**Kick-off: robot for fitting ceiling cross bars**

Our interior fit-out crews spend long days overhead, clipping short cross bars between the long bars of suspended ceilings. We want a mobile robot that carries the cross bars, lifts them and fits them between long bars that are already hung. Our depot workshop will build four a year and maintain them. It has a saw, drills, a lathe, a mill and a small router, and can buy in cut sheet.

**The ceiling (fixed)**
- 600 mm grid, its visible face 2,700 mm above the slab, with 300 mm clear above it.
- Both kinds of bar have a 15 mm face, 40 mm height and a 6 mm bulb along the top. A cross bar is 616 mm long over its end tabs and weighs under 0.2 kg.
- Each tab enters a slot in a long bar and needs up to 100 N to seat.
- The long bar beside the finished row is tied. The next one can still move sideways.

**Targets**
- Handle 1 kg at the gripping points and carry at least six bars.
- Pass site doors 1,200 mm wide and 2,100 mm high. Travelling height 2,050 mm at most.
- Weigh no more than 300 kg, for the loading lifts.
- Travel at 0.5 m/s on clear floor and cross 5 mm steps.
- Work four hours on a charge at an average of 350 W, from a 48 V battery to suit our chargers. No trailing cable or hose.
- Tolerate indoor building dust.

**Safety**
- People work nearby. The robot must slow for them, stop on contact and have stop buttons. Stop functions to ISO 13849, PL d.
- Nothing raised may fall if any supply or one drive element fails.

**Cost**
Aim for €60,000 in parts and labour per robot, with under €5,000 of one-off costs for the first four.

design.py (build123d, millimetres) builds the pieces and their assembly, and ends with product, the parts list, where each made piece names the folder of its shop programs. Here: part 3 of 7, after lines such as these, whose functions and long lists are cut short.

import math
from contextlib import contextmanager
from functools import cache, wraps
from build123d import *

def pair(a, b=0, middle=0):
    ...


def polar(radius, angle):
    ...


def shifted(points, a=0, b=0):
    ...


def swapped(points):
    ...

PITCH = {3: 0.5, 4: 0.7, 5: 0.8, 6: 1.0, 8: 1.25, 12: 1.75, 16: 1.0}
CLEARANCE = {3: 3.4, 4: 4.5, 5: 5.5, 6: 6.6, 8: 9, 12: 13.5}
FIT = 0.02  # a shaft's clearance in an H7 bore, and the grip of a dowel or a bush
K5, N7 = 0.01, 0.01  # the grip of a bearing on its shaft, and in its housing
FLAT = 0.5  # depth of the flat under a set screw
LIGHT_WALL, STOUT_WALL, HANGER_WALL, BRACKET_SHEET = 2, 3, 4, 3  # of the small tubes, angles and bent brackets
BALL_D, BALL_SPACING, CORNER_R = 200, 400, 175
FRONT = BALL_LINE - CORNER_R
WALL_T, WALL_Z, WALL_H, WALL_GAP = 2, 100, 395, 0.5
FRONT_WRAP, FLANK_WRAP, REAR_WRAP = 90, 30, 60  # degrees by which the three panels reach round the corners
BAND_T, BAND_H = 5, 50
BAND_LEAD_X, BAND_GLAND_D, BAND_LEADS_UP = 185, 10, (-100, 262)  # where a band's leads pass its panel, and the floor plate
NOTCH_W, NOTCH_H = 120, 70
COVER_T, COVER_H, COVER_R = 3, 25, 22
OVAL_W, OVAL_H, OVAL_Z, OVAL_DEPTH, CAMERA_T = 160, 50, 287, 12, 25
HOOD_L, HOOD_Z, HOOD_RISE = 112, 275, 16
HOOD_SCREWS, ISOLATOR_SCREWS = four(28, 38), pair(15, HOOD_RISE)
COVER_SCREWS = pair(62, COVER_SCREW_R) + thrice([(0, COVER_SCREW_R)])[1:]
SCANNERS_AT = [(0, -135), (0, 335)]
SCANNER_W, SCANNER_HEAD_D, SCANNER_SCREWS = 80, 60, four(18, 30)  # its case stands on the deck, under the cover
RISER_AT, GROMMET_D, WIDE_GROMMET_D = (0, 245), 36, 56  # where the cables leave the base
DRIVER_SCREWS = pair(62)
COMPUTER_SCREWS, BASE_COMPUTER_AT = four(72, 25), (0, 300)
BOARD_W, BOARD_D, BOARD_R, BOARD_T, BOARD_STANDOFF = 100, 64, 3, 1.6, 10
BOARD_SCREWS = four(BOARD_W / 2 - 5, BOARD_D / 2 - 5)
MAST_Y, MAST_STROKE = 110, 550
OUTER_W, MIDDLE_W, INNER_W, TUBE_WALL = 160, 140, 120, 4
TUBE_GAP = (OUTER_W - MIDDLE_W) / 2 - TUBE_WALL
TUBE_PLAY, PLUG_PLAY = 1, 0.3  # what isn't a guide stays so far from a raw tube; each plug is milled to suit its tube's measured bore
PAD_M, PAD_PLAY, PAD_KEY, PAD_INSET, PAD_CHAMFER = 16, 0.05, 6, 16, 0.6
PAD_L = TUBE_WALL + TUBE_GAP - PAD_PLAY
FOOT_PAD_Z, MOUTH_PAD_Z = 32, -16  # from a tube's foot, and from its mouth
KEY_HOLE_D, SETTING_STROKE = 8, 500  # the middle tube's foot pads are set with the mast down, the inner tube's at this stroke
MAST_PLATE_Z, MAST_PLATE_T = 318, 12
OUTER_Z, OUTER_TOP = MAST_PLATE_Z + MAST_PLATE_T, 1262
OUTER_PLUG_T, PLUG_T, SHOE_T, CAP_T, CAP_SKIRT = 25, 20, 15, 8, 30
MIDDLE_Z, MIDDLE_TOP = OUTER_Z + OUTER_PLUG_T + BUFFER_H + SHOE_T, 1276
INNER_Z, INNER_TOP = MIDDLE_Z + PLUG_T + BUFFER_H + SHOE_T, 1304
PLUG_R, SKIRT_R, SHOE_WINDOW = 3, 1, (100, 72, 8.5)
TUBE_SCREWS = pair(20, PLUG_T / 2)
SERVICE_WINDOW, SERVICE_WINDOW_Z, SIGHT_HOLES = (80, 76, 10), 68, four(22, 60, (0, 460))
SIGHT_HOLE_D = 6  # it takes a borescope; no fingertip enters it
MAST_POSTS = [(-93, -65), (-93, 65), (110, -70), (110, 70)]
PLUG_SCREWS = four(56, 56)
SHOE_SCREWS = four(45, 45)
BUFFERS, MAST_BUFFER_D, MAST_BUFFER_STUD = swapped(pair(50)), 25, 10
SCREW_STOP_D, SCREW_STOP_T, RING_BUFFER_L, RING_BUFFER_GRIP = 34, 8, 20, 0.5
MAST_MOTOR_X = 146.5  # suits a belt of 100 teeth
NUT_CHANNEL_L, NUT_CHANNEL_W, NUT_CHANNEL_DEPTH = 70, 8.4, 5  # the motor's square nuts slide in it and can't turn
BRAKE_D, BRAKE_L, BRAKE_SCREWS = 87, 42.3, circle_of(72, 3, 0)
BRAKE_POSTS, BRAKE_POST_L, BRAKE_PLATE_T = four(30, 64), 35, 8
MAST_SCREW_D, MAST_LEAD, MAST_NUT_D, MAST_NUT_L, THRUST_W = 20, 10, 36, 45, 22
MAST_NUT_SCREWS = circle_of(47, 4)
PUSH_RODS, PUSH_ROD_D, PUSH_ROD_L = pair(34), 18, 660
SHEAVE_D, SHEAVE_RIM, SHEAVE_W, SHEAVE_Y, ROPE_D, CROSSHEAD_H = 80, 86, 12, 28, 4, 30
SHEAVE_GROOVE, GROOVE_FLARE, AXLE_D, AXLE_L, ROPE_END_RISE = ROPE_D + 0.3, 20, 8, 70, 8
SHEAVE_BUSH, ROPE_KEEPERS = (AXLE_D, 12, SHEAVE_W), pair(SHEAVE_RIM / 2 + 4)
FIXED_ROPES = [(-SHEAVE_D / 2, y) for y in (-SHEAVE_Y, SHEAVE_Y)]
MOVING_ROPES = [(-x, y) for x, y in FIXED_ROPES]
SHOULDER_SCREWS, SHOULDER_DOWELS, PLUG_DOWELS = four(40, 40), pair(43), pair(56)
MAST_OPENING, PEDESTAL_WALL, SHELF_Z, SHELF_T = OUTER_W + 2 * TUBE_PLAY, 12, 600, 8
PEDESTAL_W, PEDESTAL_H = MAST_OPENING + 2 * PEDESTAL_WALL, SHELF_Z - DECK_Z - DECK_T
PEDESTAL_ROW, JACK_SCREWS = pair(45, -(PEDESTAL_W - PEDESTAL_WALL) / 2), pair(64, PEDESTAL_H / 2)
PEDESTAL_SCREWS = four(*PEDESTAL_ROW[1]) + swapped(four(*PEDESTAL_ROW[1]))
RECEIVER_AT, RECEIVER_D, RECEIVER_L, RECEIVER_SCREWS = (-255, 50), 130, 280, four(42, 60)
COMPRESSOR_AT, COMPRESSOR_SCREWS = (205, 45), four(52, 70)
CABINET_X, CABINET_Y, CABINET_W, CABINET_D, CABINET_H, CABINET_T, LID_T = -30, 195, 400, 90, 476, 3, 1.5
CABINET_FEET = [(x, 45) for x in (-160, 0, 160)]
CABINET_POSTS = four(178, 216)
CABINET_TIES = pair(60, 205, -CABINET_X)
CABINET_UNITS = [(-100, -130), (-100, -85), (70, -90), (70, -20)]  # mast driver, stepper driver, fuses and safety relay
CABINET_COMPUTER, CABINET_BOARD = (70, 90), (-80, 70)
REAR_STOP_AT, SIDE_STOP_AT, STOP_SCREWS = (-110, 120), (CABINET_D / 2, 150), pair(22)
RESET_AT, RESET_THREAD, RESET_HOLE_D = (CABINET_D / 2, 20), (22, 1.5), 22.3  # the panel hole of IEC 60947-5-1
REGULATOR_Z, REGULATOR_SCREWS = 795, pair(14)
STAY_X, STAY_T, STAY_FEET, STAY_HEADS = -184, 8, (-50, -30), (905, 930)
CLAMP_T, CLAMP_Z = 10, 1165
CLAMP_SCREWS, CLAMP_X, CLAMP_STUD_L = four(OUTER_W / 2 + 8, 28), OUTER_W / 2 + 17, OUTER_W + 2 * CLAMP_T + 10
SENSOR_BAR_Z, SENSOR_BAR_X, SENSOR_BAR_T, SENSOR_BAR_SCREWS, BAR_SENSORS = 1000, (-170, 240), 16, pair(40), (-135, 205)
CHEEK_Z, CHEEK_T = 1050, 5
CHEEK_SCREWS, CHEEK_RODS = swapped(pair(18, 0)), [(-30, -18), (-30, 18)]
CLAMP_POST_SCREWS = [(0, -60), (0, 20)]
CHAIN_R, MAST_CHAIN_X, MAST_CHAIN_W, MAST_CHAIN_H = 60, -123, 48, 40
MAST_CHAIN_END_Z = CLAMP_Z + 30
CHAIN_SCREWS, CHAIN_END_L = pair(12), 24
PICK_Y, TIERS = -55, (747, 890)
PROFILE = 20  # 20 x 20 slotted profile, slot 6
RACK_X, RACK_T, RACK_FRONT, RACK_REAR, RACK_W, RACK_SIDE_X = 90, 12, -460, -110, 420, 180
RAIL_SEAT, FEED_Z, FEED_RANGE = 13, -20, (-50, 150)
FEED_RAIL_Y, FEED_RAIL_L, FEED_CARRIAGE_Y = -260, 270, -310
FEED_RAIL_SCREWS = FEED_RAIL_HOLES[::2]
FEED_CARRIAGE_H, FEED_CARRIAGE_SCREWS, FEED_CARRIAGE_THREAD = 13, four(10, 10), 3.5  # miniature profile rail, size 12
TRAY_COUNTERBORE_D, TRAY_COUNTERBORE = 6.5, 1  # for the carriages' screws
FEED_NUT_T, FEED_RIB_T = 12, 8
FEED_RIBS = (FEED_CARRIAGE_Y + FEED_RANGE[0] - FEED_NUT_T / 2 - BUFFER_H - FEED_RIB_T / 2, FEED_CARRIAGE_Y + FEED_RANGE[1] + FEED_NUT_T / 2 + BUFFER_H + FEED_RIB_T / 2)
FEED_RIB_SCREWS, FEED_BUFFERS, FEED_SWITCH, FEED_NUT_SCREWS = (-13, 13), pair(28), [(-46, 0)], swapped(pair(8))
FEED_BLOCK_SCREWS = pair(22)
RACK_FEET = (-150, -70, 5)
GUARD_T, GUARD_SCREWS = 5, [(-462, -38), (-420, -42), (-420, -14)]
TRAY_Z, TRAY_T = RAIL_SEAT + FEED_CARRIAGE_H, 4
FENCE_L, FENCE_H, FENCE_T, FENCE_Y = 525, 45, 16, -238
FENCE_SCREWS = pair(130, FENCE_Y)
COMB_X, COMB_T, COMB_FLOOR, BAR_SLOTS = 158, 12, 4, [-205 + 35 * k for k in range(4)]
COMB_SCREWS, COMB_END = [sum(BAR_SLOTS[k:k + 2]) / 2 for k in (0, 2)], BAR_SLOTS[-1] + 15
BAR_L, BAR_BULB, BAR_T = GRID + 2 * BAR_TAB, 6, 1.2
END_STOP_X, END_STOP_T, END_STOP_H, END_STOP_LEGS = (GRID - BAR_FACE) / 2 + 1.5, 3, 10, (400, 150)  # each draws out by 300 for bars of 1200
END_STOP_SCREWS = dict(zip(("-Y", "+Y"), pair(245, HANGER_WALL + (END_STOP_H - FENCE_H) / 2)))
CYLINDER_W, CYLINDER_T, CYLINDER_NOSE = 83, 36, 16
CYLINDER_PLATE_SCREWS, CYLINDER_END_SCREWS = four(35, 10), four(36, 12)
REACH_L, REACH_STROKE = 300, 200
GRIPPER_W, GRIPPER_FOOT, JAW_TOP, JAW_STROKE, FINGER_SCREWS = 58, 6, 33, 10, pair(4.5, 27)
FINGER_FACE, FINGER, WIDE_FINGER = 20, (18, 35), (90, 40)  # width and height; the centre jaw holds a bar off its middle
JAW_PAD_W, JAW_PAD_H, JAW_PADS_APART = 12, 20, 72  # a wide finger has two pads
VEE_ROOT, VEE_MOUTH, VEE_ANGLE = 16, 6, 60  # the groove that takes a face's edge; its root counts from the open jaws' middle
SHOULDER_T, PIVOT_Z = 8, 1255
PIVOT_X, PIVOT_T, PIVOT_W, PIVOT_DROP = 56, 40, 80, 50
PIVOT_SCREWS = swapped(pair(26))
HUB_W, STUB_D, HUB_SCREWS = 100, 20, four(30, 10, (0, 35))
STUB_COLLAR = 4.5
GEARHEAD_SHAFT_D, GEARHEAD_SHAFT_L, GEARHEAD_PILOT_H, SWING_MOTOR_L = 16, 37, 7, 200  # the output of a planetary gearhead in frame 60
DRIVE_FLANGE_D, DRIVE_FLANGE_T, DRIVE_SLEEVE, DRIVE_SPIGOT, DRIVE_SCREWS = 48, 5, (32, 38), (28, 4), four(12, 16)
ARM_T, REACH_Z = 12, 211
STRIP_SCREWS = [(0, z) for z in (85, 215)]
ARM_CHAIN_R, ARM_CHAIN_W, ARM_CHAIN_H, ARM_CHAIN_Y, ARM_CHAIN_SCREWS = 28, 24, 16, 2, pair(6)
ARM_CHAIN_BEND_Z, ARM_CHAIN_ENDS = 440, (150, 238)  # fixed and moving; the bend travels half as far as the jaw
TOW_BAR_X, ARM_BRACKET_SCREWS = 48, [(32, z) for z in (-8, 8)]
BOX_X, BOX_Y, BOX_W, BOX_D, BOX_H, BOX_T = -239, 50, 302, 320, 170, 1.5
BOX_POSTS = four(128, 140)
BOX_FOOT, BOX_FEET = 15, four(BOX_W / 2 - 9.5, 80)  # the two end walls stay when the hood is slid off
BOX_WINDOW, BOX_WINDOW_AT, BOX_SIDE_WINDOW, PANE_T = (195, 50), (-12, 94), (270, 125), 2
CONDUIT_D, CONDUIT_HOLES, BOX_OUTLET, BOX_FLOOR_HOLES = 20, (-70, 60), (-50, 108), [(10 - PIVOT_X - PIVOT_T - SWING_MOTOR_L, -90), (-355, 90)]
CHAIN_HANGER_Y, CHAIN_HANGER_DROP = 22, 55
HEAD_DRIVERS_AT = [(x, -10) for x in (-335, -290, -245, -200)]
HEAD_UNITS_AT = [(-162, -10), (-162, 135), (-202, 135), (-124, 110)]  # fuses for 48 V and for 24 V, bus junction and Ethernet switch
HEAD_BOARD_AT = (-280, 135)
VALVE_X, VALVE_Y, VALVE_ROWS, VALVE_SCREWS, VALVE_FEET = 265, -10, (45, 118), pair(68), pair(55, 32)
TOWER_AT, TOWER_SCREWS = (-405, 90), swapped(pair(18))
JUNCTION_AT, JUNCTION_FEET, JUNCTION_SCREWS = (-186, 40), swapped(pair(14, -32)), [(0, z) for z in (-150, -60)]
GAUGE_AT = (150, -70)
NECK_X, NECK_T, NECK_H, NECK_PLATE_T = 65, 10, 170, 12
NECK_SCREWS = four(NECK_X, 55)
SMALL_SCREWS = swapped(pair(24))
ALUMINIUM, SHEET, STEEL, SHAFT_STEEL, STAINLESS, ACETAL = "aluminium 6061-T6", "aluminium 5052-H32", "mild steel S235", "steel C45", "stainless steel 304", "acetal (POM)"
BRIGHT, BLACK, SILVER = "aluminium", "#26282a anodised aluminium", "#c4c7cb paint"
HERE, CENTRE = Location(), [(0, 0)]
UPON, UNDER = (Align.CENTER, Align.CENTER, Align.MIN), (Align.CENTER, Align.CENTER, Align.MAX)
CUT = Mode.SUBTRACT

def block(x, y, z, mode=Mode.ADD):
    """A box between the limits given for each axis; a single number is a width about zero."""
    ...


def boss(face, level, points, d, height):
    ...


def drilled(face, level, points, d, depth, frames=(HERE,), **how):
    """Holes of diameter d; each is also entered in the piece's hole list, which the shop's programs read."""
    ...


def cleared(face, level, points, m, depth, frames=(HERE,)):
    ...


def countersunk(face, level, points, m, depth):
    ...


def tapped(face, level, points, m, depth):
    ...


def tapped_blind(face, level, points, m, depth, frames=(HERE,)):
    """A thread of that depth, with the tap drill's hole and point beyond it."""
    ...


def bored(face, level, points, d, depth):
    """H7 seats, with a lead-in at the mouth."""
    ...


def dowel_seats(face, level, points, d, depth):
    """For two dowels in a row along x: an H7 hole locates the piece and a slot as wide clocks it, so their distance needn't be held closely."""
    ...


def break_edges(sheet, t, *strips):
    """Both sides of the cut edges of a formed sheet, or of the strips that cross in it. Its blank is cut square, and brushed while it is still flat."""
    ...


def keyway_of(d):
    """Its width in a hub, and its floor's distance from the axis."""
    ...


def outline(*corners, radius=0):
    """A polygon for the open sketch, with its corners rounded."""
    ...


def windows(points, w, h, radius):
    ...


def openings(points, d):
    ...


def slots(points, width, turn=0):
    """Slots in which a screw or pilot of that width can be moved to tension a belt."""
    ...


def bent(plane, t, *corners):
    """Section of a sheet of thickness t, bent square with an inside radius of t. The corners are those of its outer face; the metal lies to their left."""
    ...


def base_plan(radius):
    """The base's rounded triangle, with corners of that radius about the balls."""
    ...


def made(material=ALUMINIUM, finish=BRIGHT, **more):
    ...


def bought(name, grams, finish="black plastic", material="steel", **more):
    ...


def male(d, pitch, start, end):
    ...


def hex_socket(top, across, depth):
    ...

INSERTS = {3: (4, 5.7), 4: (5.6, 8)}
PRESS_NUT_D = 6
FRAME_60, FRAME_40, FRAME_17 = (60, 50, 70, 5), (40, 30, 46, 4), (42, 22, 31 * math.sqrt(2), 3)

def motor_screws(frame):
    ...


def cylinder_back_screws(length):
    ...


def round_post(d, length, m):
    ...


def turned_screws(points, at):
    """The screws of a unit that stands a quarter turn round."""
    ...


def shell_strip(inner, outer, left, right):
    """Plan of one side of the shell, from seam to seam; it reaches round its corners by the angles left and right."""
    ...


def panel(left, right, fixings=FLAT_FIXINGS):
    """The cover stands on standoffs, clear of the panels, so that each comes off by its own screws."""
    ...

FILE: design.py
@made(SHEET, SILVER)
def make_left_panel():
    with BuildPart() as wall:
        panel(REAR_WRAP, FLANK_WRAP)
        cleared("-Y", FRONT, shifted(HOOD_SCREWS, 0, HOOD_Z - WALL_Z), 4, WALL_T)
        drilled("-Y", FRONT, [(0, HOOD_Z + HOOD_RISE - WALL_Z)], 36, WALL_T)
        break_edges(wall, WALL_T)
    return wall.part


def bumper_band(wrap):
    """From a panel's notch to its right seam; turned over, it fits a left one."""
    with BuildPart() as band:
        extrude(shell_strip(CORNER_R, CORNER_R + BAND_T, wrap, wrap), BAND_H / 2, both=True)
        split(bisect_by=Plane.YZ.offset(NOTCH_W / 2))
        boss("+Y", FRONT, [(BAND_LEAD_X, 0)], BAND_GLAND_D, WALL_T + 6)  # the gland of its two leads
    return band.part


def safety_strip(wrap):
    length = round((BALL_SPACING - NOTCH_W) / 2 + math.radians(wrap) * (CORNER_R + BAND_T / 2))
    return bought(f"pressure-sensitive safety strip {BAND_H} x {BAND_T}, {length} long, 24 V, self-adhesive, with plugs in and out", length // 4, "#14181d rubber", "rubber")


@safety_strip(FRONT_WRAP)
def make_front_band():
    return bumper_band(FRONT_WRAP)


@safety_strip(FLANK_WRAP)
def make_flank_band():
    return bumper_band(FLANK_WRAP)


@safety_strip(REAR_WRAP)
def make_rear_band():
    return bumper_band(REAR_WRAP)


def cover_body(inset=0):
    with BuildPart() as body:
        extrude(base_plan(CORNER_R - inset), COVER_H - inset)
        fillet(body.edges().group_by(Axis.Z)[-1], COVER_R - inset)
    return body.part


COVER_OPENING, SCANNER_OPENING = (PEDESTAL_W + 4, 6), SCANNER_HEAD_D + 3


@made("ABS", SILVER)
def make_top_cover():
    with BuildPart() as cover:
        add(cover_body())
        add(cover_body(COVER_T), mode=CUT)
        with BuildSketch(Plane.XY.offset(COVER_H)):
            with Locations((0, MAST_Y)):
                RectangleRounded(COVER_OPENING[0], *COVER_OPENING)
        extrude(amount=-COVER_T, mode=CUT)
        drilled("+Z", COVER_H, [RISER_AT], WIDE_GROMMET_D, COVER_T)
        drilled("+Z", COVER_H, SCANNERS_AT, SCANNER_OPENING, COVER_T)
        cleared("+Z", COVER_H, COVER_SCREWS, 5, COVER_T)
    return cover.part


@made("PA12", SILVER)
def make_camera_bezel():
    back = OVAL_DEPTH + CAMERA_T
    with BuildPart() as bezel:
        with BuildSketch(Plane.XZ):
            SlotOverall(OVAL_W, OVAL_H)
        extrude(amount=-OVAL_DEPTH)
        with BuildSketch(Plane.XZ.offset(-WALL_T)):  # flange, glued behind the wall
            SlotOverall(OVAL_W + 16, OVAL_H + 16)
        extrude(amount=-2.5)
        with BuildSketch(Plane.XZ):
            SlotOverall(OVAL_W - 6, OVAL_H - 6)
        with BuildSketch(Plane.XZ.offset(2 - OVAL_DEPTH)):
            SlotOverall(OVAL_W - 20, OVAL_H - 18)
        loft(mode=CUT)
        with BuildSketch(Plane.XZ):
            RectangleRounded(76, 20, 3)
        extrude(amount=-OVAL_DEPTH, mode=CUT)
        block(100, (OVAL_DEPTH, back + 3), 20)  # bridge that holds the camera
        block(91, (OVAL_DEPTH, back), 20, CUT)
        cleared("+Y", back + 3, pair(22.5), 3, 3)
        drilled("+Y", back + 3, CENTRE, 12, 3)
    return bezel.part


@made("PA12", "#1d1e21 plastic")
def make_side_hood():
    with BuildPart() as hood:
        for wall, start, end, mode in ((0, 0, HOOD_L, Mode.ADD), (4, 12, HOOD_L - 6, CUT)):
            with BuildSketch(Plane.XY.offset(start)):
                RectangleRounded(80 - 2.5 * wall, 102 - 3 * wall, 12 - wall)
            with BuildSketch(Plane.XY.offset(end)):
                with Locations((0, HOOD_RISE)):
                    RectangleRounded(54 - 2 * wall, 62 - 2 * wall, 12 - wall)
            loft(mode=mode)
        drilled("-Z", 0, [(0, HOOD_RISE)], 40, 12)
        drilled("+Z", HOOD_L, [(0, HOOD_RISE)], 22.6, 6)
        drilled("+Z", HOOD_L, ISOLATOR_SCREWS, INSERTS[3][0], 6)
        drilled("-Z", 0, HOOD_SCREWS, INSERTS[4][0], 12)
    return hood.part


@made("FR4", "green")
def make_control_board():
    with BuildPart() as board:
        with BuildSketch():
            RectangleRounded(BOARD_W, BOARD_D, BOARD_R)
            openings(BOARD_SCREWS, 3.2)
        extrude(amount=BOARD_T)
    return board.part


# ---- Made pieces

FRONT_AND_BACK, ALL_ROUND = ("-Y", "+Y"), ("-Y", "+Y", "-X", "+X")


def side_of(face, width):
    return width / 2 if face[0] == "+" else -width / 2


def pad_spots(runner_w, z):
    """Two pads on each face guide a tube of that width, close to its stiff corners."""
    return pair(runner_w / 2 - PAD_INSET, z)


def mast_tube(width, length, foot_faces, inside=None, key_z=0):
    """A tube that runs in another has pads at its foot; one that guides another has them at its mouth, and holes for the key that sets the other's."""
    with BuildSketch(mode=Mode.PRIVATE) as section:
        RectangleRounded(width, width, TUBE_WALL)
        Rectangle(width - 2 * TUBE_WALL, width - 2 * TUBE_WALL, mode=CUT)
    extrude(section.sketch, length)
    for face in ALL_ROUND:
        wall = side_of(face, width)
        if face in foot_faces:
            countersunk(face, wall, TUBE_SCREWS, 5, TUBE_WALL)
        if width < OUTER_W:
            tapped(face, wall, pad_spots(width, FOOT_PAD_Z), PAD_M, TUBE_WALL)
        if inside:
            tapped(face, wall, pad_spots(inside, length + MOUTH_PAD_Z), PAD_M, TUBE_WALL)
            drilled(face, wall, pad_spots(inside, key_z + FOOT_PAD_Z), KEY_HOLE_D, TUBE_WALL)
        else:
            countersunk(face, wall, shifted(TUBE_SCREWS, 0, length - PLUG_T), 5, TUBE_WALL)


def plug_blank(tube_w, thickness, faces):
    width = tube_w - 2 * TUBE_WALL - PLUG_PLAY
    with BuildSketch(mode=Mode.PRIVATE) as plan:
        RectangleRounded(width, width, PLUG_R)
    extrude(plan.sketch, thickness)
    for face in faces:
        tapped_blind(face, side_of(face, width), TUBE_SCREWS, 5, 10)


def shoe(tube_w):
    width = tube_w + 2 * (TUBE_GAP - TUBE_PLAY)
    with BuildPart() as pad:
        with BuildSketch():
            RectangleRounded(width, width, PLUG_R)
            windows(CENTRE, *SHOE_WINDOW)
        extrude(amount=SHOE_T)
        countersunk("-Z", 0, SHOE_SCREWS, 5, SHOE_T)
    return pad.part


def cap_sizes(tube_w):
    return tube_w - 2 * TUBE_WALL - PLUG_PLAY, tube_w - 2 * (TUBE_WALL + TUBE_GAP - TUBE_PLAY)

def cap(tube_w):
    """It closes the gap at a tube's mouth; the pads pass through its skirt and keep it in."""
    skirt, bore = cap_sizes(tube_w)
    with BuildPart() as collar:
        with BuildSketch():
            RectangleRounded(tube_w, tube_w, TUBE_WALL)
        extrude(amount=CAP_T)
        with BuildSketch():
            RectangleRounded(skirt, skirt, SKIRT_R)
        extrude(amount=-CAP_SKIRT)
        with BuildSketch():
            RectangleRounded(bore, bore, TUBE_WALL + TUBE_PLAY)
        extrude(amount=CAP_SKIRT, both=True, mode=CUT)
        for face in ALL_ROUND:
            drilled(face, side_of(face, skirt), pad_spots(bore - 2 * TUBE_PLAY, MOUTH_PAD_Z), PAD_M + 0.5, (skirt - bore) / 2)
    return collar.part


@made("aluminium 6063-T6", "#dcdddb anodised aluminium")
def make_outer_tube():
    with BuildPart() as tube:
        mast_tube(OUTER_W, OUTER_TOP - OUTER_Z, ALL_ROUND, MIDDLE_W, MIDDLE_Z - OUTER_Z)
        with BuildSketch(Plane.YZ.offset(-OUTER_W / 2)):  # through it the ropes are set and the screw is greased, with the mast run up onto a prop
            with Locations((0, SERVICE_WINDOW_Z)):
                RectangleRounded(*SERVICE_WINDOW)
        extrude(amount=TUBE_WALL, mode=CUT)
    return tube.part


@made("aluminium 6063-T6", "#dcdddb anodised aluminium")
def make_middle_tube():
    with BuildPart() as tube:
        mast_tube(MIDDLE_W, MIDDLE_TOP - MIDDLE_Z, FRONT_AND_BACK, INNER_W, INNER_Z - MIDDLE_Z + SETTING_STROKE)
        drilled("-X", -MIDDLE_W / 2, SIGHT_HOLES, SIGHT_HOLE_D, TUBE_WALL)  # through them the ropes are inspected, with the mast up
    return tube.part


@made("aluminium 6063-T6", "#dcdddb anodised aluminium")
def make_inner_tube():
    with BuildPart() as tube:
        mast_tube(INNER_W, INNER_TOP - INNER_Z, FRONT_AND_BACK)
    return tube.part


@made(ACETAL, "white plastic", threads=[male(PAD_M, PITCH[PAD_M], 0, PAD_L)])
def make_slide_pad():  # it is screwed up to its tube and eased back; its tight thread keeps the setting
    with BuildPart() as pad:
        Cylinder(PAD_M / 2, PAD_L, align=UPON)
        chamfer(pad.edges().filter_by(GeomType.CIRCLE), PAD_CHAMFER)
        hex_socket(PAD_L, PAD_KEY, PAD_L)
    return pad.part


@made()
def make_outer_plug():
    with BuildPart() as plug:
        plug_blank(OUTER_W, OUTER_PLUG_T, ALL_ROUND)
        drilled("-Z", 0, CENTRE, 28, OUTER_PLUG_T)
        bored("-Z", 0, CENTRE, 35 - N7, THRUST_W)
        bored("-Z", 0, PLUG_DOWELS, 6 - FIT, OUTER_PLUG_T)
        tapped_blind("-Z", 0, PLUG_SCREWS, 8, 16)
        tapped_blind("+Z", OUTER_PLUG_T, FIXED_ROPES, 6, 14)
        tapped_blind("+Z", OUTER_PLUG_T, BUFFERS, 6, MAST_BUFFER_STUD + 2)
    return plug.part


@made()
def make_middle_plug():
    with BuildPart() as plug:
        plug_blank(MIDDLE_W, PLUG_T, FRONT_AND_BACK)
        bored("-Z", 0, CENTRE, MAST_NUT_D, PLUG_T)
        drilled("-Z", 0, FIXED_ROPES, 12, PLUG_T)
        cleared("-Z", 0, PUSH_RODS, 8, PLUG_T)
        tapped("-Z", 0, MAST_NUT_SCREWS + SHOE_SCREWS, 5, PLUG_T)
        tapped_blind("+Z", PLUG_T, BUFFERS, 6, MAST_BUFFER_STUD + 2)
    return plug.part


@made()
def make_inner_plug():
    with BuildPart() as plug:
        plug_blank(INNER_W, PLUG_T, FRONT_AND_BACK)
        drilled("-Z", 0, CENTRE, MAST_NUT_D + 6, PLUG_T)
        drilled("-Z", 0, PUSH_RODS, PUSH_ROD_D + 3, PLUG_T)
        drilled("-Z", 0, FIXED_ROPES, 12, PLUG_T)
        tapped("-Z", 0, MOVING_ROPES, 6, PLUG_T)
        tapped("-Z", 0, SHOE_SCREWS, 5, PLUG_T)
    return plug.part


@made()
def make_top_plug():
    with BuildPart() as plug:
        plug_blank(INNER_W, PLUG_T, ALL_ROUND)
        drilled("+Z", PLUG_T, CENTRE, 60, PLUG_T)
        tapped("+Z", PLUG_T, SHOULDER_SCREWS, 8, PLUG_T)
        bored("+Z", PLUG_T, SHOULDER_DOWELS, 6 - FIT, PLUG_T)
    return plug.part


@made(ACETAL, "black plastic")
def make_middle_shoe():
    return shoe(MIDDLE_W)


@made(ACETAL, "black plastic")
def make_inner_shoe():
    return shoe(INNER_W)


@made(ACETAL, "black plastic")
def make_outer_cap():
    return cap(OUTER_W)


@made(ACETAL, "black plastic")
def make_middle_cap():
    return cap(MIDDLE_W)


MAST_MOTOR_SCREWS = shifted(motor_screws(FRAME_60), MAST_MOTOR_X)
NUT_CHANNELS = [(MAST_MOTOR_X, y) for x, y in MAST_MOTOR_SCREWS if x > MAST_MOTOR_X]


@made()
def make_mast_plate():
    with BuildPart() as plate:
        with BuildSketch():
            outline((-108, -84), (125, -84), (184, -40), (184, 40), (125, 84), (-108, 84), radius=8)
            openings(CENTRE, 29)
            slots([(MAST_MOTOR_X, 0)], FRAME_60[1] + 0.5)
            slots(MAST_MOTOR_SCREWS, CLEARANCE[5])
        extrude(amount=MAST_PLATE_T)
        with BuildSketch():
            with Locations(*NUT_CHANNELS):
                SlotOverall(NUT_CHANNEL_L, NUT_CHANNEL_W)
        extrude(amount=NUT_CHANNEL_DEPTH, mode=CUT)
        cleared("+Z", MAST_PLATE_T, PLUG_SCREWS + MAST_POSTS, 8, MAST_PLATE_T)
        dowel_seats("+Z", MAST_PLATE_T, PLUG_DOWELS, 6 + FIT, MAST_PLATE_T)
        tapped("-Z", 0, BRAKE_POSTS, 5, MAST_PLATE_T)
    return plate.part


@made()
def make_brake_plate():
    with BuildPart() as plate:
        with BuildSketch():
            RectangleRounded(BRAKE_D + 3, 2 * BRAKE_POSTS[-1][1] + 16, 8)
            openings(CENTRE, 25)
        extrude(amount=BRAKE_PLATE_T)
        cleared("-Z", 0, BRAKE_POSTS, 5, BRAKE_PLATE_T)
        tapped("-Z", 0, BRAKE_SCREWS, 4, BRAKE_PLATE_T)
    return plate.part


@made()
def make_push_rod():
    return round_post(PUSH_ROD_D, PUSH_ROD_L, 8)


CROSSHEAD_D = 2 * SHEAVE_Y - SHEAVE_W - 2


@made()
def make_crosshead():
    with BuildPart() as head:
        block(108, CROSSHEAD_D, CROSSHEAD_H)
        cleared("+Z", CROSSHEAD_H / 2, PUSH_RODS, 8, CROSSHEAD_H)
        bored("+Y", CROSSHEAD_D / 2, CENTRE, AXLE_D, CROSSHEAD_D)
        bored("+Y", CROSSHEAD_D / 2, ROPE_KEEPERS, 6 - FIT, CROSSHEAD_D)  # for the pins that keep the ropes in their grooves
        tapped("+Z", CROSSHEAD_H / 2, CENTRE, 5, CROSSHEAD_H)
    return head.part


GROOVE_R = (SHEAVE_D - ROPE_D + SHEAVE_GROOVE) / 2  # of the middle of the groove's round bottom


@made("aluminium 7075-T6", "#55575a hard anodised aluminium")
def make_sheave():  # twenty rope diameters
    with BuildPart() as sheave:
        Cylinder(SHEAVE_RIM / 2, SHEAVE_W)
        with BuildSketch(Plane.XZ):
            with Locations((GROOVE_R, 0)):
                Circle(SHEAVE_GROOVE / 2)
                flank = Vector(polar(SHEAVE_GROOVE / 2, 90 + GROOVE_FLARE))
                mouth = flank + Vector(polar(2 * ROPE_D, GROOVE_FLARE))
                Polygon((flank.X, -flank.Y), (mouth.X, -mouth.Y), (mouth.X, mouth.Y), (flank.X, flank.Y), align=None)
        revolve(axis=Axis.Z, mode=CUT)
        bored("+Z", SHEAVE_W / 2, CENTRE, SHEAVE_BUSH[1] - FIT, SHEAVE_W)
    return sheave.part


@made()
def make_screw_stop():
    with BuildPart() as stop:
        Cylinder(SCREW_STOP_D / 2, SCREW_STOP_T, align=UPON)
        cleared("+Z", SCREW_STOP_T, CENTRE, 8, SCREW_STOP_T)
    return stop.part


# ---- Made pieces: pedestal, shelf and cabinet

@made()
def make_pedestal_plate():  # four stand round the mast, each against the next one's end; their set screws steady the mast
    with BuildPart() as plate:
        block((-PEDESTAL_W / 2, MAST_OPENING / 2), (-PEDESTAL_W / 2, -MAST_OPENING / 2), (0, PEDESTAL_H))
        tapped_blind("+Z", PEDESTAL_H, PEDESTAL_ROW, 5, 14)
        tapped_blind("-Z", 0, PEDESTAL_ROW, 5, 14)
        tapped("-Y", -PEDESTAL_W / 2, JACK_SCREWS, 8, PEDESTAL_WALL)
    return plate.part


CABINET_Z = SHELF_Z + SHELF_T + CABINET_H / 2
RACK_FOOT_SCREWS = [(x, y - MAST_Y) for x in (-RACK_X, RACK_X) for y in RACK_FEET]
CABINET_NUTS = [p for at in CABINET_UNITS for p in shifted(DRIVER_SCREWS, *at)] + shifted(COMPUTER_SCREWS, *CABINET_COMPUTER)
CABINET_HOLES = [(0, 653), (MAST_CHAIN_X, 1020), (115, 680)]  # for the cables from the base, to the mast and to the rack
CABINET_INLET, *CABINET_OUTLETS = shifted(CABINET_HOLES, -CABINET_X, -CABINET_Z)


@made()
def make_shelf():
    with BuildPart() as shelf:
        with BuildSketch():
            outline((-105, -275), (105, -275), (105, -45), (272, -45), (272, 135), (150, 135), (150, 262), (-210, 262), (-210, 128), (-312, 128), (-312, -70),
                    (-200, -70), (-165, -100), (-105, -100), radius=10)
            windows(CENTRE, MAST_OPENING, MAST_OPENING, 3)
            windows([(MAST_CHAIN_X, 0)], MAST_CHAIN_W + 6, 2 * CHAIN_R + MAST_CHAIN_H + 8, 3)
            windows([(0, -185)], 120, 130, 20)
            windows([COMPRESSOR_AT], 60, 110, 15)
            windows([RECEIVER_AT], 80, 70, 15)
            openings([(RISER_AT[0], RISER_AT[1] - MAST_Y)], WIDE_GROMMET_D)
        extrude(amount=SHELF_T)
        cleared("+Z", SHELF_T, PEDESTAL_SCREWS + shifted(RECEIVER_SCREWS, *RECEIVER_AT), 5, SHELF_T)
        cleared("+Z", SHELF_T, RACK_FOOT_SCREWS, 6, SHELF_T)
        cleared("+Z", SHELF_T, [(STAY_X, y) for y in STAY_FEET], 4, SHELF_T)
        tapped("+Z", SHELF_T, shifted(COMPRESSOR_SCREWS, *COMPRESSOR_AT) + shifted(CABINET_FEET, CABINET_X, CABINET_Y), 5, SHELF_T)
    return shelf.part


@made(SHEET, "#6a6052 paint")
def make_cabinet():
    x, z, t = CABINET_W / 2, CABINET_H / 2, CABINET_T
    with BuildPart() as pan:
        across = extrude(bent(Plane.XY, t, (-x, CABINET_D), (-x, 0), (x, 0), (x, CABINET_D)), z - 2 * t, both=True)
        upright = extrude(bent(Plane.YZ, t, (CABINET_D, z), (0, z), (0, -z), (CABINET_D, -z)), x - 2 * t, both=True)
        cleared("-Y", 0, CABINET_POSTS + [(STAY_X - CABINET_X, level - CABINET_Z) for level in STAY_HEADS], 4, t)
        cleared("-Y", 0, CABINET_TIES, 5, t)
        drilled("-Y", 0, CABINET_NUTS, PRESS_NUT_D, t)
        tapped("-Y", 0, shifted(BOARD_SCREWS, *CABINET_BOARD), 3, t)
        drilled("-Y", 0, [CABINET_INLET], WIDE_GROMMET_D, t)
        drilled("-Y", 0, CABINET_OUTLETS, GROMMET_D, t)
        cleared("+X", x, turned_screws(STOP_SCREWS, SIDE_STOP_AT), 4, t)
        drilled("+X", x, [SIDE_STOP_AT], 16, t)
        drilled("+X", x, [RESET_AT], RESET_HOLE_D, t)
        cleared("-Z", -z, CABINET_FEET, 5, t)
        cleared("-X", -x, shifted(REGULATOR_SCREWS, CABINET_D / 2, REGULATOR_Z - CABINET_Z), 4, t)
        break_edges(pan, t, across, upright)
    return pan.part


@made(SHEET, "#6a6052 paint")
def make_cabinet_lid():
    with BuildPart() as lid:
        with BuildSketch(Plane.XZ):
            RectangleRounded(CABINET_W, CABINET_H, 6)
            with GridLocations(14, 330, 14, 2):  # vents
                SlotOverall(50, 6, rotation=90, mode=CUT)
        extrude(amount=-LID_T)
        cleared("-Y", 0, CABINET_POSTS + shifted(STOP_SCREWS, *REAR_STOP_AT), 4, LID_T)
        drilled("-Y", 0, [REAR_STOP_AT], 16, LID_T)
    return lid.part


@made()
def make_stay():
    foot = SHELF_Z + SHELF_T
    with BuildPart() as stay:
        with BuildSketch(Plane.YZ):
            outline((-62, 0), (-18, 0), (-18, 24), (-36, 50), (-36, 167), (50, 167), (CABINET_Y - 20, 278), (CABINET_Y, 284), (CABINET_Y, 336), (CABINET_Y - 20, 330), (42, 197), (-62, 197), radius=3)
        extrude(amount=STAY_T / 2, both=True)
        tapped_blind("-Z", 0, [(0, y) for y in STAY_FEET], 4, 10)
        tapped_blind("+Y", CABINET_Y, [(0, level - foot) for level in STAY_HEADS], 4, 11)
    return stay.part


@made()
def make_front_clamp():
    half = [(OUTER_W / 2, -180), (OUTER_W / 2, -85), (55, -70), (55, -50), (CLAMP_X, -40), (CLAMP_X, 43)]
    with BuildPart() as plate:
        with BuildSketch(Plane.XZ):
            outline(*half, *[(-x, z) for x, z in reversed(half)], radius=4)
            windows([(0, CHEEK_Z - CLAMP_Z)], 100, 50, 10)
        extrude(amount=CLAMP_T)
        cleared("+Y", 0, CLAMP_SCREWS, 6, CLAMP_T)
        tapped("+Y", 0, CLAMP_POST_SCREWS + shifted(SENSOR_BAR_SCREWS, 0, SENSOR_BAR_Z - CLAMP_Z), 5, CLAMP_T)
        for face in ("-X", "+X"):
            tapped_blind(face, side_of(face, OUTER_W), shifted(CHEEK_SCREWS, -CLAMP_T / 2, CHEEK_Z - CLAMP_Z), 4, 9)
    return plate.part


TIE_SCREWS = shifted(CABINET_TIES, CABINET_X, CABINET_Z - CLAMP_Z)
CLAMP_CHAIN_SCREWS = shifted(CHAIN_SCREWS, MAST_CHAIN_X, MAST_CHAIN_END_Z - CLAMP_Z)


@made()
def make_rear_clamp():
    with BuildPart() as plate:
        with BuildSketch(Plane.XZ):
            outline((-75, -130), (75, -130), (CLAMP_X, -40), (CLAMP_X, 43), (-150, 43), (-150, 10), (-CLAMP_X, -40), radius=4)
            windows([(0, -40)], 100, 120, 15)
        extrude(amount=-CLAMP_T)
        tapped("-Y", 0, CLAMP_SCREWS, 6, CLAMP_T)
        countersunk("-Y", 0, TIE_SCREWS, 5, CLAMP_T)
        cleared("-Y", 0, CLAMP_CHAIN_SCREWS, 4, CLAMP_T)
    return plate.part


def box_tube(x, y, z, along, wall=LIGHT_WALL):
    """A rectangular tube along the axis named; its sizes as for block()."""
    block(x, y, z)
    block(*(s if name == along else s - 2 * wall for name, s in zip("XYZ", (x, y, z))), CUT)


@made("aluminium 6063-T6")
def make_clamp_post():
    with BuildPart() as post:
        box_tube(50, 20, (-80, 43), "Z")
        drilled("-Y", -10, CLAMP_POST_SCREWS, 10, LIGHT_WALL)
        cleared("+Y", 10, CLAMP_POST_SCREWS, 5, LIGHT_WALL)
    return post.part


@made()
def make_cheek():
    with BuildPart() as cheek:
        with BuildSketch(Plane.YZ):
            outline((-38, -30), (5, -30), (5, 30), (-38, 30), radius=4)
        extrude(amount=CHEEK_T / 2, both=True)
        cleared("+X", CHEEK_T / 2, CHEEK_SCREWS + CHEEK_RODS, 4, CHEEK_T)
    return cheek.part


@made("aluminium 6063-T6", "#8f9192 anodised aluminium")
def make_sensor_bar():
    with BuildPart() as bar:
        block(SENSOR_BAR_X, SENSOR_BAR_T, 20)
        cleared("-Y", -SENSOR_BAR_T / 2, SENSOR_BAR_SCREWS, 5, SENSOR_BAR_T)
        tapped_blind("+Z", 10, [p for x in BAR_SENSORS for p in turned_screws(SMALL_SCREWS, (x, 0))], 4, 9)
    return bar.part


# ---- Made pieces: the rack

def profile_section(plane):
    """Slotted profile 20 x 20, slot 6, with a core hole for M5."""
    with BuildSketch(plane, mode=Mode.PRIVATE) as section:
        Rectangle(PROFILE, PROFILE)
        with PolarLocations(0, 4):
            Polygon((10, -3), (10, 3), (8.2, 3), (8.2, 5.5), (6.6, 5.5), (4, 2.9), (4, -2.9), (6.6, -5.5), (8.2, -5.5), (8.2, -3), align=None, mode=CUT)
        Circle(2.1, mode=CUT)
    return section.sketch


RACK_POST_X, RACK_POST_L = RACK_W / 2 - PROFILE / 2, 55


@made("aluminium 6063-T6")
def make_rack_cross_bar():
    with BuildPart() as bar:
        extrude(profile_section(Plane.YZ), RACK_W / 2, both=True)
        cleared("-Y", -PROFILE / 2, pair(RACK_SIDE_X), 5, PROFILE)
        cleared("+Z", PROFILE / 2, pair(RACK_X) + pair(RACK_POST_X), 5, PROFILE)
    return bar.part


@made("aluminium 6063-T6")
def make_rack_side_bar():
    half = (RACK_REAR - RACK_FRONT - PROFILE) / 2
    with BuildPart() as bar:
        extrude(profile_section(Plane.XZ), half, both=True)
        for face in FRONT_AND_BACK:
            tapped(face, side_of(face, 2 * half), CENTRE, 5, 14)
    return bar.part


@made("aluminium 6063-T6")
def make_rack_post():
    with BuildPart() as post:
        extrude(profile_section(Plane.XY), -RACK_POST_L)
        tapped("+Z", 0, CENTRE, 5, 14)
    return post.part


RIB_SCREWS_IN_BEAM = [(y, FEED_Z + z) for y in FEED_RIBS for z in FEED_RIB_SCREWS]


def rack_beam(underside, lightening):
    front, rear = RACK_FRONT + PROFILE / 2 + 0.1, RACK_REAR - PROFILE / 2 - 0.1
    with BuildSketch(Plane.YZ, mode=Mode.PRIVATE) as side:
        outline((RACK_FRONT - 12, -55), *underside, (RACK_REAR + 10, -25), (RACK_REAR + 10, 0), (rear, 0), (rear, RAIL_SEAT), (front, RAIL_SEAT), (front, 0), (RACK_FRONT - 12, 0))
        windows(*lightening)
    extrude(side.sketch, RACK_T / 2, both=True)
    tapped_blind("+Z", RAIL_SEAT, [(0, FEED_RAIL_Y + y) for y in FEED_RAIL_SCREWS], 3, 7)
    tapped_blind("+Z", 0, [(0, RACK_FRONT), (0, RACK_REAR)], 5, 12)
    cleared("+X", RACK_T / 2, RIB_SCREWS_IN_BEAM, 4, RACK_T)
    tapped("+X", RACK_T / 2, GUARD_SCREWS, 5, RACK_T)


@made()
def make_upper_rack_beam():
    with BuildPart() as beam:
        rack_beam([(-150, -55)], ([(-315, -27), (-210, -27)], 85, 28, 10))
    return beam.part


@made()
def make_lower_rack_beam():
    foot = SHELF_Z + SHELF_T - TIERS[0]
    with BuildPart() as beam:
        rack_beam([(-410, -95), (-225, -105), (-163, foot), (17, foot), (17, foot + 35)], ([(-315, -45), (-210, -45)], 85, 56, 14))
        tapped_blind("-Z", foot, [(0, y) for y in RACK_FEET], 6, 14)
    return beam.part


@made(STAINLESS, "#8e8880 steel")
def make_rack_guard():
    rise = TIERS[1] - TIERS[0]
    with BuildPart() as guard:
        with BuildSketch(Plane.YZ):
            with BuildLine():
                Polyline((-398, rise - 58), (-398, rise - 2), (-492, rise - 2))
                ThreePointArc((-492, rise - 2), (-522, 20), (-492, -102))
                Polyline((-492, -102), (-372, -102), (-398, -60), (-398, -2))
                ThreePointArc((-398, -2), (-418, 42), (-398, rise - 58))
            make_face()
            windows([(RACK_FRONT, PROFILE / 2)], PROFILE + 2, PROFILE + 2, 1)
        extrude(amount=GUARD_T / 2, both=True)
        cleared("+X", GUARD_T / 2, GUARD_SCREWS + shifted(GUARD_SCREWS, 0, rise), 5, GUARD_T)
    return guard.part


@made()
def make_feed_rib():
    width = 2 * RACK_X - RACK_T
    with BuildPart() as rib:
        block(width, FEED_RIB_T, 48)
        bored("+Y", FEED_RIB_T / 2, CENTRE, FRAME_17[1] - N7, FEED_RIB_T)
        cleared("+Y", FEED_RIB_T / 2, motor_screws(FRAME_17), 3, FEED_RIB_T)
        tapped("+Y", FEED_RIB_T / 2, FEED_BUFFERS, 4, FEED_RIB_T)
        drilled("+Y", FEED_RIB_T / 2, FEED_SWITCH, 8.5, FEED_RIB_T)
        for face in ("-X", "+X"):
            tapped_blind(face, side_of(face, width), [(0, z) for z in FEED_RIB_SCREWS], 4, 10)
    return rib.part


@made()
def make_feed_nut_block():
    with BuildPart() as lug:
        block(104, FEED_NUT_T, (-16, TRAY_Z - FEED_Z))
        drilled("+Y", FEED_NUT_T / 2, CENTRE, 10.4, FEED_NUT_T)
        tapped("+Y", FEED_NUT_T / 2, FEED_NUT_SCREWS, 3, FEED_NUT_T)
        tapped_blind("+Z", TRAY_Z - FEED_Z, FEED_BLOCK_SCREWS, 4, 10)
    return lug.part


TRAY_CARRIAGE_SCREWS = [p for x in (-RACK_X, RACK_X) for p in shifted(FEED_CARRIAGE_SCREWS, x, FEED_CARRIAGE_Y)]
TRAY_COMB_SCREWS = [(x, y) for x in (-COMB_X, COMB_X) for y in COMB_SCREWS]


@made()
def make_tray():
    half = [(110, -335), (110, -275), (170, -252), (170, COMB_END), (150, COMB_END), (150, -190)]
    with BuildPart() as tray:
        with BuildSketch():
            outline(*half, *[(-x, y) for x, y in reversed(half)], radius=5)
            windows(pair(42, -272), 60, 40, 8)
        extrude(amount=TRAY_T)
        cleared("+Z", TRAY_T, TRAY_CARRIAGE_SCREWS, 3, TRAY_T)
        drilled("+Z", TRAY_T, TRAY_CARRIAGE_SCREWS, TRAY_COUNTERBORE_D, TRAY_COUNTERBORE)
        cleared("+Z", TRAY_T, shifted(FEED_BLOCK_SCREWS, 0, FEED_CARRIAGE_Y) + FENCE_SCREWS + TRAY_COMB_SCREWS, 4, TRAY_T)
    return tray.part


@made("aluminium 6063-T6", "#ecebe6 anodised aluminium")
def make_fence():
    with BuildPart() as fence:
        box_tube(FENCE_L, FENCE_T, FENCE_H, "X", HANGER_WALL)
        tapped("-Z", -FENCE_H / 2, shifted(FENCE_SCREWS, 0, -FENCE_Y), 4, HANGER_WALL)
        for face, at in END_STOP_SCREWS.items():
            tapped(face, side_of(face, FENCE_T), [at], 5, HANGER_WALL)
    return fence.part


@made(STAINLESS, "stainless steel")
def make_end_stop():  # its long leg is clamped in the fence, and its short one lies across the ends of the bars' bulbs
    x, (long, short) = END_STOP_X + END_STOP_T, END_STOP_LEGS
    with BuildPart() as strip:
        extrude(bent(Plane.XY, END_STOP_T, (x - long, 0), (x, 0), (x, short)), END_STOP_H / 2, both=True)
    return strip.part


@made(ACETAL, "white plastic")
def make_comb():
    with BuildPart() as comb:
        with BuildSketch(Plane.YZ):
            outline((BAR_SLOTS[0] - 21, 0), (COMB_END, 0), (COMB_END, 26), (BAR_SLOTS[0] - 21, 26))
            with Locations(*[(y, COMB_FLOOR) for y in BAR_SLOTS]):  # slots with a lead-in
                Polygon((-3.3, 0), (3.3, 0), (3.3, 16), (7, 22), (-7, 22), (-3.3, 16), align=None, mode=CUT)
        extrude(amount=COMB_T / 2, both=True)
        tapped_blind("-Z", 0, [(0, y) for y in COMB_SCREWS], 4, 10)
    return comb.part


# ---- Made pieces: shoulder and picker

PIVOT_BLOCK_SCREWS = [p for x in (-1, 1) for p in shifted(PIVOT_SCREWS, x * (PIVOT_X + PIVOT_T / 2), PICK_Y - MAST_Y)]
CHAIN_HANGER_SCREWS = shifted(CHAIN_SCREWS, MAST_CHAIN_X, CHAIN_HANGER_Y - OUTER_W / 2)


@made()
def make_shoulder_plate():
    ear = PICK_Y - MAST_Y - PIVOT_W / 2
    with BuildPart() as plate:
        with BuildSketch():
            outline((-392, -112), (-160, -112), (-100, ear), (-PIVOT_X, ear), (-PIVOT_X, -112), (PIVOT_X, -112), (PIVOT_X, ear), (100, ear), (100, -100), (335, -100), (335, 45), (105, 45), (80, 75),
                    (-86, 75), (-86, 212), (-392, 212), (-392, 120), (-435, 120), (-435, 60), (-392, 60), radius=5)
            windows([(255, -58)], 120, 50, 12)
            openings(BOX_FLOOR_HOLES, 20)  # for cables
        extrude(amount=SHOULDER_T)
        cleared("+Z", SHOULDER_T, SHOULDER_SCREWS, 8, SHOULDER_T)
        dowel_seats("-Z", 0, SHOULDER_DOWELS, 6 + FIT, SHOULDER_T)
        cleared("+Z", SHOULDER_T, PIVOT_BLOCK_SCREWS, 6, SHOULDER_T)
        cleared("+Z", SHOULDER_T, NECK_SCREWS, 5, SHOULDER_T)
        cleared("+Z", SHOULDER_T, shifted(BOX_POSTS, BOX_X, BOX_Y) + shifted(TOWER_SCREWS, *TOWER_AT) + shifted(REGULATOR_SCREWS, *GAUGE_AT) + CHAIN_HANGER_SCREWS, 4, SHOULDER_T)
        tapped("+Z", SHOULDER_T, [p for at in HEAD_DRIVERS_AT + HEAD_UNITS_AT for p in turned_screws(DRIVER_SCREWS, at)], 4, SHOULDER_T)
        tapped("+Z", SHOULDER_T, shifted(BOX_FEET, BOX_X, BOX_Y) + shifted(VALVE_FEET, VALVE_X, VALVE_Y) + shifted(JUNCTION_FEET, *JUNCTION_AT), 4, SHOULDER_T)
        tapped("+Z", SHOULDER_T, shifted(BOARD_SCREWS, *HEAD_BOARD_AT), 3, SHOULDER_T)
    return plate.part


@made("aluminium 6063-T6")
def make_chain_hanger():
    with BuildPart() as angle:
        block(MAST_CHAIN_W, (-HANGER_WALL, 36), (-HANGER_WALL, 0))
        block(MAST_CHAIN_W, (-HANGER_WALL, 0), (-CHAIN_HANGER_DROP - 10, 0))
        tapped("+Z", 0, shifted(CHAIN_SCREWS, 0, CHAIN_HANGER_Y), 4, HANGER_WALL)
        cleared("-Y", -HANGER_WALL, shifted(CHAIN_SCREWS, 0, -CHAIN_HANGER_DROP), 4, HANGER_WALL)
    return angle.part


@made(SHEET, "#f0efec paint")
def make_box_hood():
    y = BOX_D / 2
    with BuildPart() as hood:
        extrude(bent(Plane.YZ, BOX_T, (y, 0), (y, BOX_H), (-y, BOX_H), (-y, 0)), BOX_W / 2, both=True)
        with BuildSketch(Plane.XZ.offset(y)):
            with Locations(BOX_WINDOW_AT):
                RectangleRounded(*BOX_WINDOW, 2)
        extrude(amount=-BOX_T, mode=CUT)
        cleared("+Z", BOX_H, BOX_POSTS, 4, BOX_T)
        break_edges(hood, BOX_T)
    return hood.part


def box_end(way):
    """An end wall on its foot; the hood and its pane slide past it."""
    x = way * BOX_W / 2
    corners = [(x - way * BOX_FOOT, 0), (x, 0), (x, BOX_H - BOX_T - WALL_GAP)]
    extrude(bent(Plane.XZ, BRACKET_SHEET, *corners[::way]), BOX_D / 2 - BOX_T - PANE_T - WALL_GAP, both=True)
    cleared("+Z", BRACKET_SHEET, [p for p in BOX_FEET if way * p[0] > 0], 4, BRACKET_SHEET)


@made(SHEET, "#f0efec paint")
def make_outer_box_end():
    with BuildPart() as wall:
        box_end(-1)
        with BuildSketch(Plane.YZ.offset(-BOX_W / 2)):
            with Locations((0, BOX_H / 2)):
                RectangleRounded(*BOX_SIDE_WINDOW, 4)
        extrude(amount=BRACKET_SHEET, mode=CUT)
        break_edges(wall, BRACKET_SHEET)
    return wall.part


@made(SHEET, "#f0efec paint")
def make_inner_box_end():
    with BuildPart() as wall:
        box_end(1)
        drilled("+X", BOX_W / 2, [BOX_OUTLET], WIDE_GROMMET_D, BRACKET_SHEET)  # for cables
        break_edges(wall, BRACKET_SHEET)
    return wall.part


def pane(window, holes=()):
    with BuildPart() as glass:
        with BuildSketch():
            RectangleRounded(window[0] + 14, window[1] + 14, 4)
            for x in holes:
                openings([(x, 0)], CONDUIT_D + 6)
        extrude(amount=PANE_T)
    return glass.part


@made("acrylic", "#6e6c68 plastic")
def make_front_pane():
    return pane(BOX_WINDOW)


@made("acrylic", "#4a3d3d plastic")
def make_side_pane():
    return pane(BOX_SIDE_WINDOW, CONDUIT_HOLES)


VALVE_NUTS = [p for z in VALVE_ROWS for p in shifted(VALVE_SCREWS, 0, z)]


@made(SHEET)
def make_valve_bracket():
    with BuildPart() as bracket:
        extrude(bent(Plane.YZ, BRACKET_SHEET, (0, 158), (0, 0), (48, 0)), 78, both=True)
        drilled("-Y", 0, VALVE_NUTS, PRESS_NUT_D, BRACKET_SHEET)
        cleared("+Z", BRACKET_SHEET, VALVE_FEET, 4, BRACKET_SHEET)
    return bracket.part

@made(SHEET)
def make_junction_frame():
    with BuildPart() as frame:
        extrude(bent(Plane.XZ, BRACKET_SHEET, (-75, -192), (0, -192), (0, 0), (-48, 0)), 55, both=True)
        cleared("+Z", 0, JUNCTION_FEET, 4, BRACKET_SHEET)
        cleared("+X", 0, JUNCTION_SCREWS, 4, BRACKET_SHEET)
    return frame.part


def pivot_block():
    top = INNER_TOP - PIVOT_Z
    block(PIVOT_T, PIVOT_W, (-PIVOT_DROP, top))
    tapped_blind("+Z", top, PIVOT_SCREWS, 6, 14)


@made()
def make_swing_motor_block():
    with BuildPart() as housing:
        pivot_block()
        bored("-X", -PIVOT_T / 2, CENTRE, FRAME_60[1], PIVOT_T)
        drilled("-Z", -PIVOT_DROP, CENTRE, 6, PIVOT_DROP - FRAME_60[1] / 2 + 2)  # for the key of the drive flange's set screw
        tapped_blind("-X", -PIVOT_T / 2, motor_screws(FRAME_60), 5, 12)
    return housing.part


@made()
def make_swing_bearing_block():
    with BuildPart() as housing:
        pivot_block()
        bored("-X", -PIVOT_T / 2, CENTRE, 32 - N7, PIVOT_T)
    return housing.part


HUB_DROP, HUB_SET_SCREW = 22, [(30, 0)]
DRIVE_SET_SCREW = PIVOT_X + PIVOT_T / 2 - HUB_W / 2  # from the hub's end


@made()
def make_arm_hub():
    with BuildPart() as hub:
        block(HUB_W, CYLINDER_T, (-HUB_DROP, 55))
        bored("+X", HUB_W / 2, CENTRE, STUB_D, HUB_W)
        bored("-X", -HUB_W / 2, CENTRE, DRIVE_SPIGOT[0], DRIVE_SPIGOT[1] + 1)
        tapped_blind("-X", -HUB_W / 2, DRIVE_SCREWS, 4, 11)
        tapped_blind("+Y", CYLINDER_T / 2, HUB_SCREWS, 6, 16)
        tapped("-Z", -HUB_DROP, HUB_SET_SCREW, 6, HUB_DROP - 8)
    return hub.part


@made(SHAFT_STEEL, "bright steel")
def make_drive_flange():  # it reaches into the motor's block for the gearhead's keyed shaft
    (sleeve_d, length), (spigot, deep) = DRIVE_SLEEVE, DRIVE_SPIGOT
    width, floor = keyway_of(GEARHEAD_SHAFT_D)
    with BuildPart() as flange:
        Cylinder(DRIVE_FLANGE_D / 2, DRIVE_FLANGE_T, align=UPON)
        Cylinder(sleeve_d / 2, length, align=UPON)
        Cylinder((spigot - FIT) / 2, deep, align=UNDER)
        rims = flange.edges().filter_by(GeomType.CIRCLE).sort_by(Axis.Z)
        chamfer([rims[0], rims[-1]], 0.4)
        bored("+Z", length, CENTRE, GEARHEAD_SHAFT_D, length + deep)
        block((0, floor), width, (-deep, length), CUT)
        cleared("+Z", DRIVE_FLANGE_T, swapped(DRIVE_SCREWS), 4, DRIVE_FLANGE_T)
        tapped("+X", sleeve_d / 2, [(0, DRIVE_SET_SCREW)], 4, sleeve_d / 2 - floor)
    return flange.part


@made(SHAFT_STEEL, "bright steel")
def make_stub_axle():
    with BuildPart() as axle:
        boss("-Z", 0, CENTRE, STUB_D - FIT, 40)
        boss("+Z", 0, CENTRE, STUB_D + K5, 14)
        rims = axle.edges().filter_by(GeomType.CIRCLE).sort_by(Axis.Z)
        chamfer([rims[0], rims[-1]], 0.4)
        boss("+Z", 0, CENTRE, 23.5, STUB_COLLAR)
        block((STUB_D / 2 - FLAT, 13), 20, (-24, -16), CUT)
    return axle.part


ARM_SCREWS = shifted(cylinder_back_screws(REACH_L), 0, REACH_Z)


@made()
def make_arm_plate():
    with BuildPart() as arm:
        with BuildSketch(Plane.XZ):
            outline((-42, -20), (42, -20), (42, REACH_Z + REACH_L), (-42, REACH_Z + REACH_L), radius=5)
            windows([(0, 105), (0, 175)], 44, 52, 5)
            windows([(0, 300), (0, 425)], 44, 105, 5)
        extrude(amount=-ARM_T)
        cleared("-Y", 0, HUB_SCREWS, 6, ARM_T)
        cleared("-Y", 0, ARM_SCREWS, 5, ARM_T)
        tapped("+Y", ARM_T, shifted(ARM_BRACKET_SCREWS, 0, ARM_CHAIN_ENDS[0]), 4, ARM_T)
    return arm.part


@made("aluminium 6063-T6")
def make_arm_strip():
    with BuildPart() as strip:
        block((0, STOUT_WALL), (-CYLINDER_T / 2, 7), (56, 244))
        block((0, 25), (-CYLINDER_T / 2, STOUT_WALL - CYLINDER_T / 2), (56, 244))
        cleared("+X", STOUT_WALL, STRIP_SCREWS, 4, STOUT_WALL)
        drilled("-Y", -CYLINDER_T / 2, [(14, 75 + 30 * k) for k in range(6)], 12, STOUT_WALL)
    return strip.part


ARM_BACK, TOW_BAR_TOP = CYLINDER_T / 2 + ARM_T, REACH_Z + REACH_L + CYLINDER_NOSE + GRIPPER_FOOT + BRACKET_SHEET
ARM_CHAIN_X = TOW_BAR_X + BRACKET_SHEET + ARM_CHAIN_H / 2 + ARM_CHAIN_R
ARM_BRACKET_X = ARM_CHAIN_X + ARM_CHAIN_R + ARM_CHAIN_H / 2 + BRACKET_SHEET
ARM_CHAIN_FIXED_SCREWS, TOW_BAR_CHAIN_SCREWS = (turned_screws(ARM_CHAIN_SCREWS, (ARM_CHAIN_Y, level)) for level in (0, ARM_CHAIN_ENDS[1]))


@made(SHEET)
def make_arm_bracket():  # it holds the carrier's fixed end
    back = ARM_BACK + BRACKET_SHEET
    with BuildPart() as bracket:
        extrude(bent(Plane.XY, BRACKET_SHEET, (ARM_BRACKET_X, -10), (ARM_BRACKET_X, back), (24, back)), 15, both=True)
        cleared("+Y", back, ARM_BRACKET_SCREWS, 4, BRACKET_SHEET)
        cleared("+X", ARM_BRACKET_X, ARM_CHAIN_FIXED_SCREWS, 3, BRACKET_SHEET)
    return bracket.part


@made(SHEET)
def make_tow_bar():  # it hangs from the gripper's foot, behind the strip, and draws the carrier's moving end
    x, t, foot = TOW_BAR_X, BRACKET_SHEET, ARM_CHAIN_ENDS[1] - CHAIN_END_L / 2
    with BuildPart() as bar:
        leg = extrude(bent(Plane.XY.offset(foot), t, (x + 20, 23), (x, 23), (x, -12)), TOW_BAR_TOP - 30 - foot)
        head = extrude(bent(Plane.XZ, t, (x + t, TOW_BAR_TOP - 60), (x + t, TOW_BAR_TOP), (GRIPPER_W / 2 + 0.5, TOW_BAR_TOP)), 17, both=True)
        countersunk("-X", x, TOW_BAR_CHAIN_SCREWS, 3, t)
        cleared("+Z", TOW_BAR_TOP, CYLINDER_PLATE_SCREWS[2:], 5, t)
        break_edges(bar, t, leg, head)
    return bar.part


VEE_HALF = math.radians(VEE_ANGLE / 2)
JAW_PAD_FACE, VEE_SEAT = VEE_ROOT - VEE_MOUTH / 2 / math.tan(VEE_HALF), VEE_ROOT - BAR_T / 2 / math.tan(VEE_HALF)
BAR_IN_JAW = JAW_TOP + FINGER[1] - JAW_PAD_H / 2 - BAR_T / 2  # from a gripper's foot to the face of the bar that it holds


def finger(width, height):
    with BuildPart() as angle:
        block(width, (FINGER_FACE, FINGER_FACE + 20), (0, STOUT_WALL))
        block(width, (FINGER_FACE, FINGER_FACE + STOUT_WALL), (0, height))
        cleared("+Z", STOUT_WALL, FINGER_SCREWS, 3, STOUT_WALL)
    return angle.part


@made("aluminium 6063-T6")
def make_finger():
    return finger(*FINGER)


@made("aluminium 6063-T6")
def make_wide_finger():
    return finger(*WIDE_FINGER)


@made("rubber", "black rubber")
def make_jaw_pad():  # 90 Shore A; its groove draws the bar to one height from 2.4 above or below, and a jaw holds 180 N along it
    half = [(FINGER_FACE, JAW_PAD_H / 2), (JAW_PAD_FACE + 3, JAW_PAD_H / 2), (JAW_PAD_FACE, JAW_PAD_H / 2 - 4), (JAW_PAD_FACE, VEE_MOUTH / 2)]
    with BuildPart() as pad:
        with BuildSketch(Plane.YZ):
            outline(*half, (VEE_ROOT, 0), *[(y, -z) for y, z in reversed(half)])
        extrude(amount=JAW_PAD_W / 2, both=True)
    return pad.part


# ---- Made pieces: neck and head

@made(finish=BLACK)
def make_neck_cheek():
    with BuildPart() as cheek:
        with BuildSketch(Plane.YZ):
            outline((-68, 0), (68, 0), (68, NECK_H), (-68, NECK_H))
            windows([(0, NECK_H / 2)], 84, 118, 16)
        extrude(amount=NECK_T / 2, both=True)
        for face, level in (("-Z", 0), ("+Z", NECK_H)):
            tapped_blind(face, level, [(0, y) for x, y in NECK_SCREWS if x > 0], 5, 15)
    return cheek.part
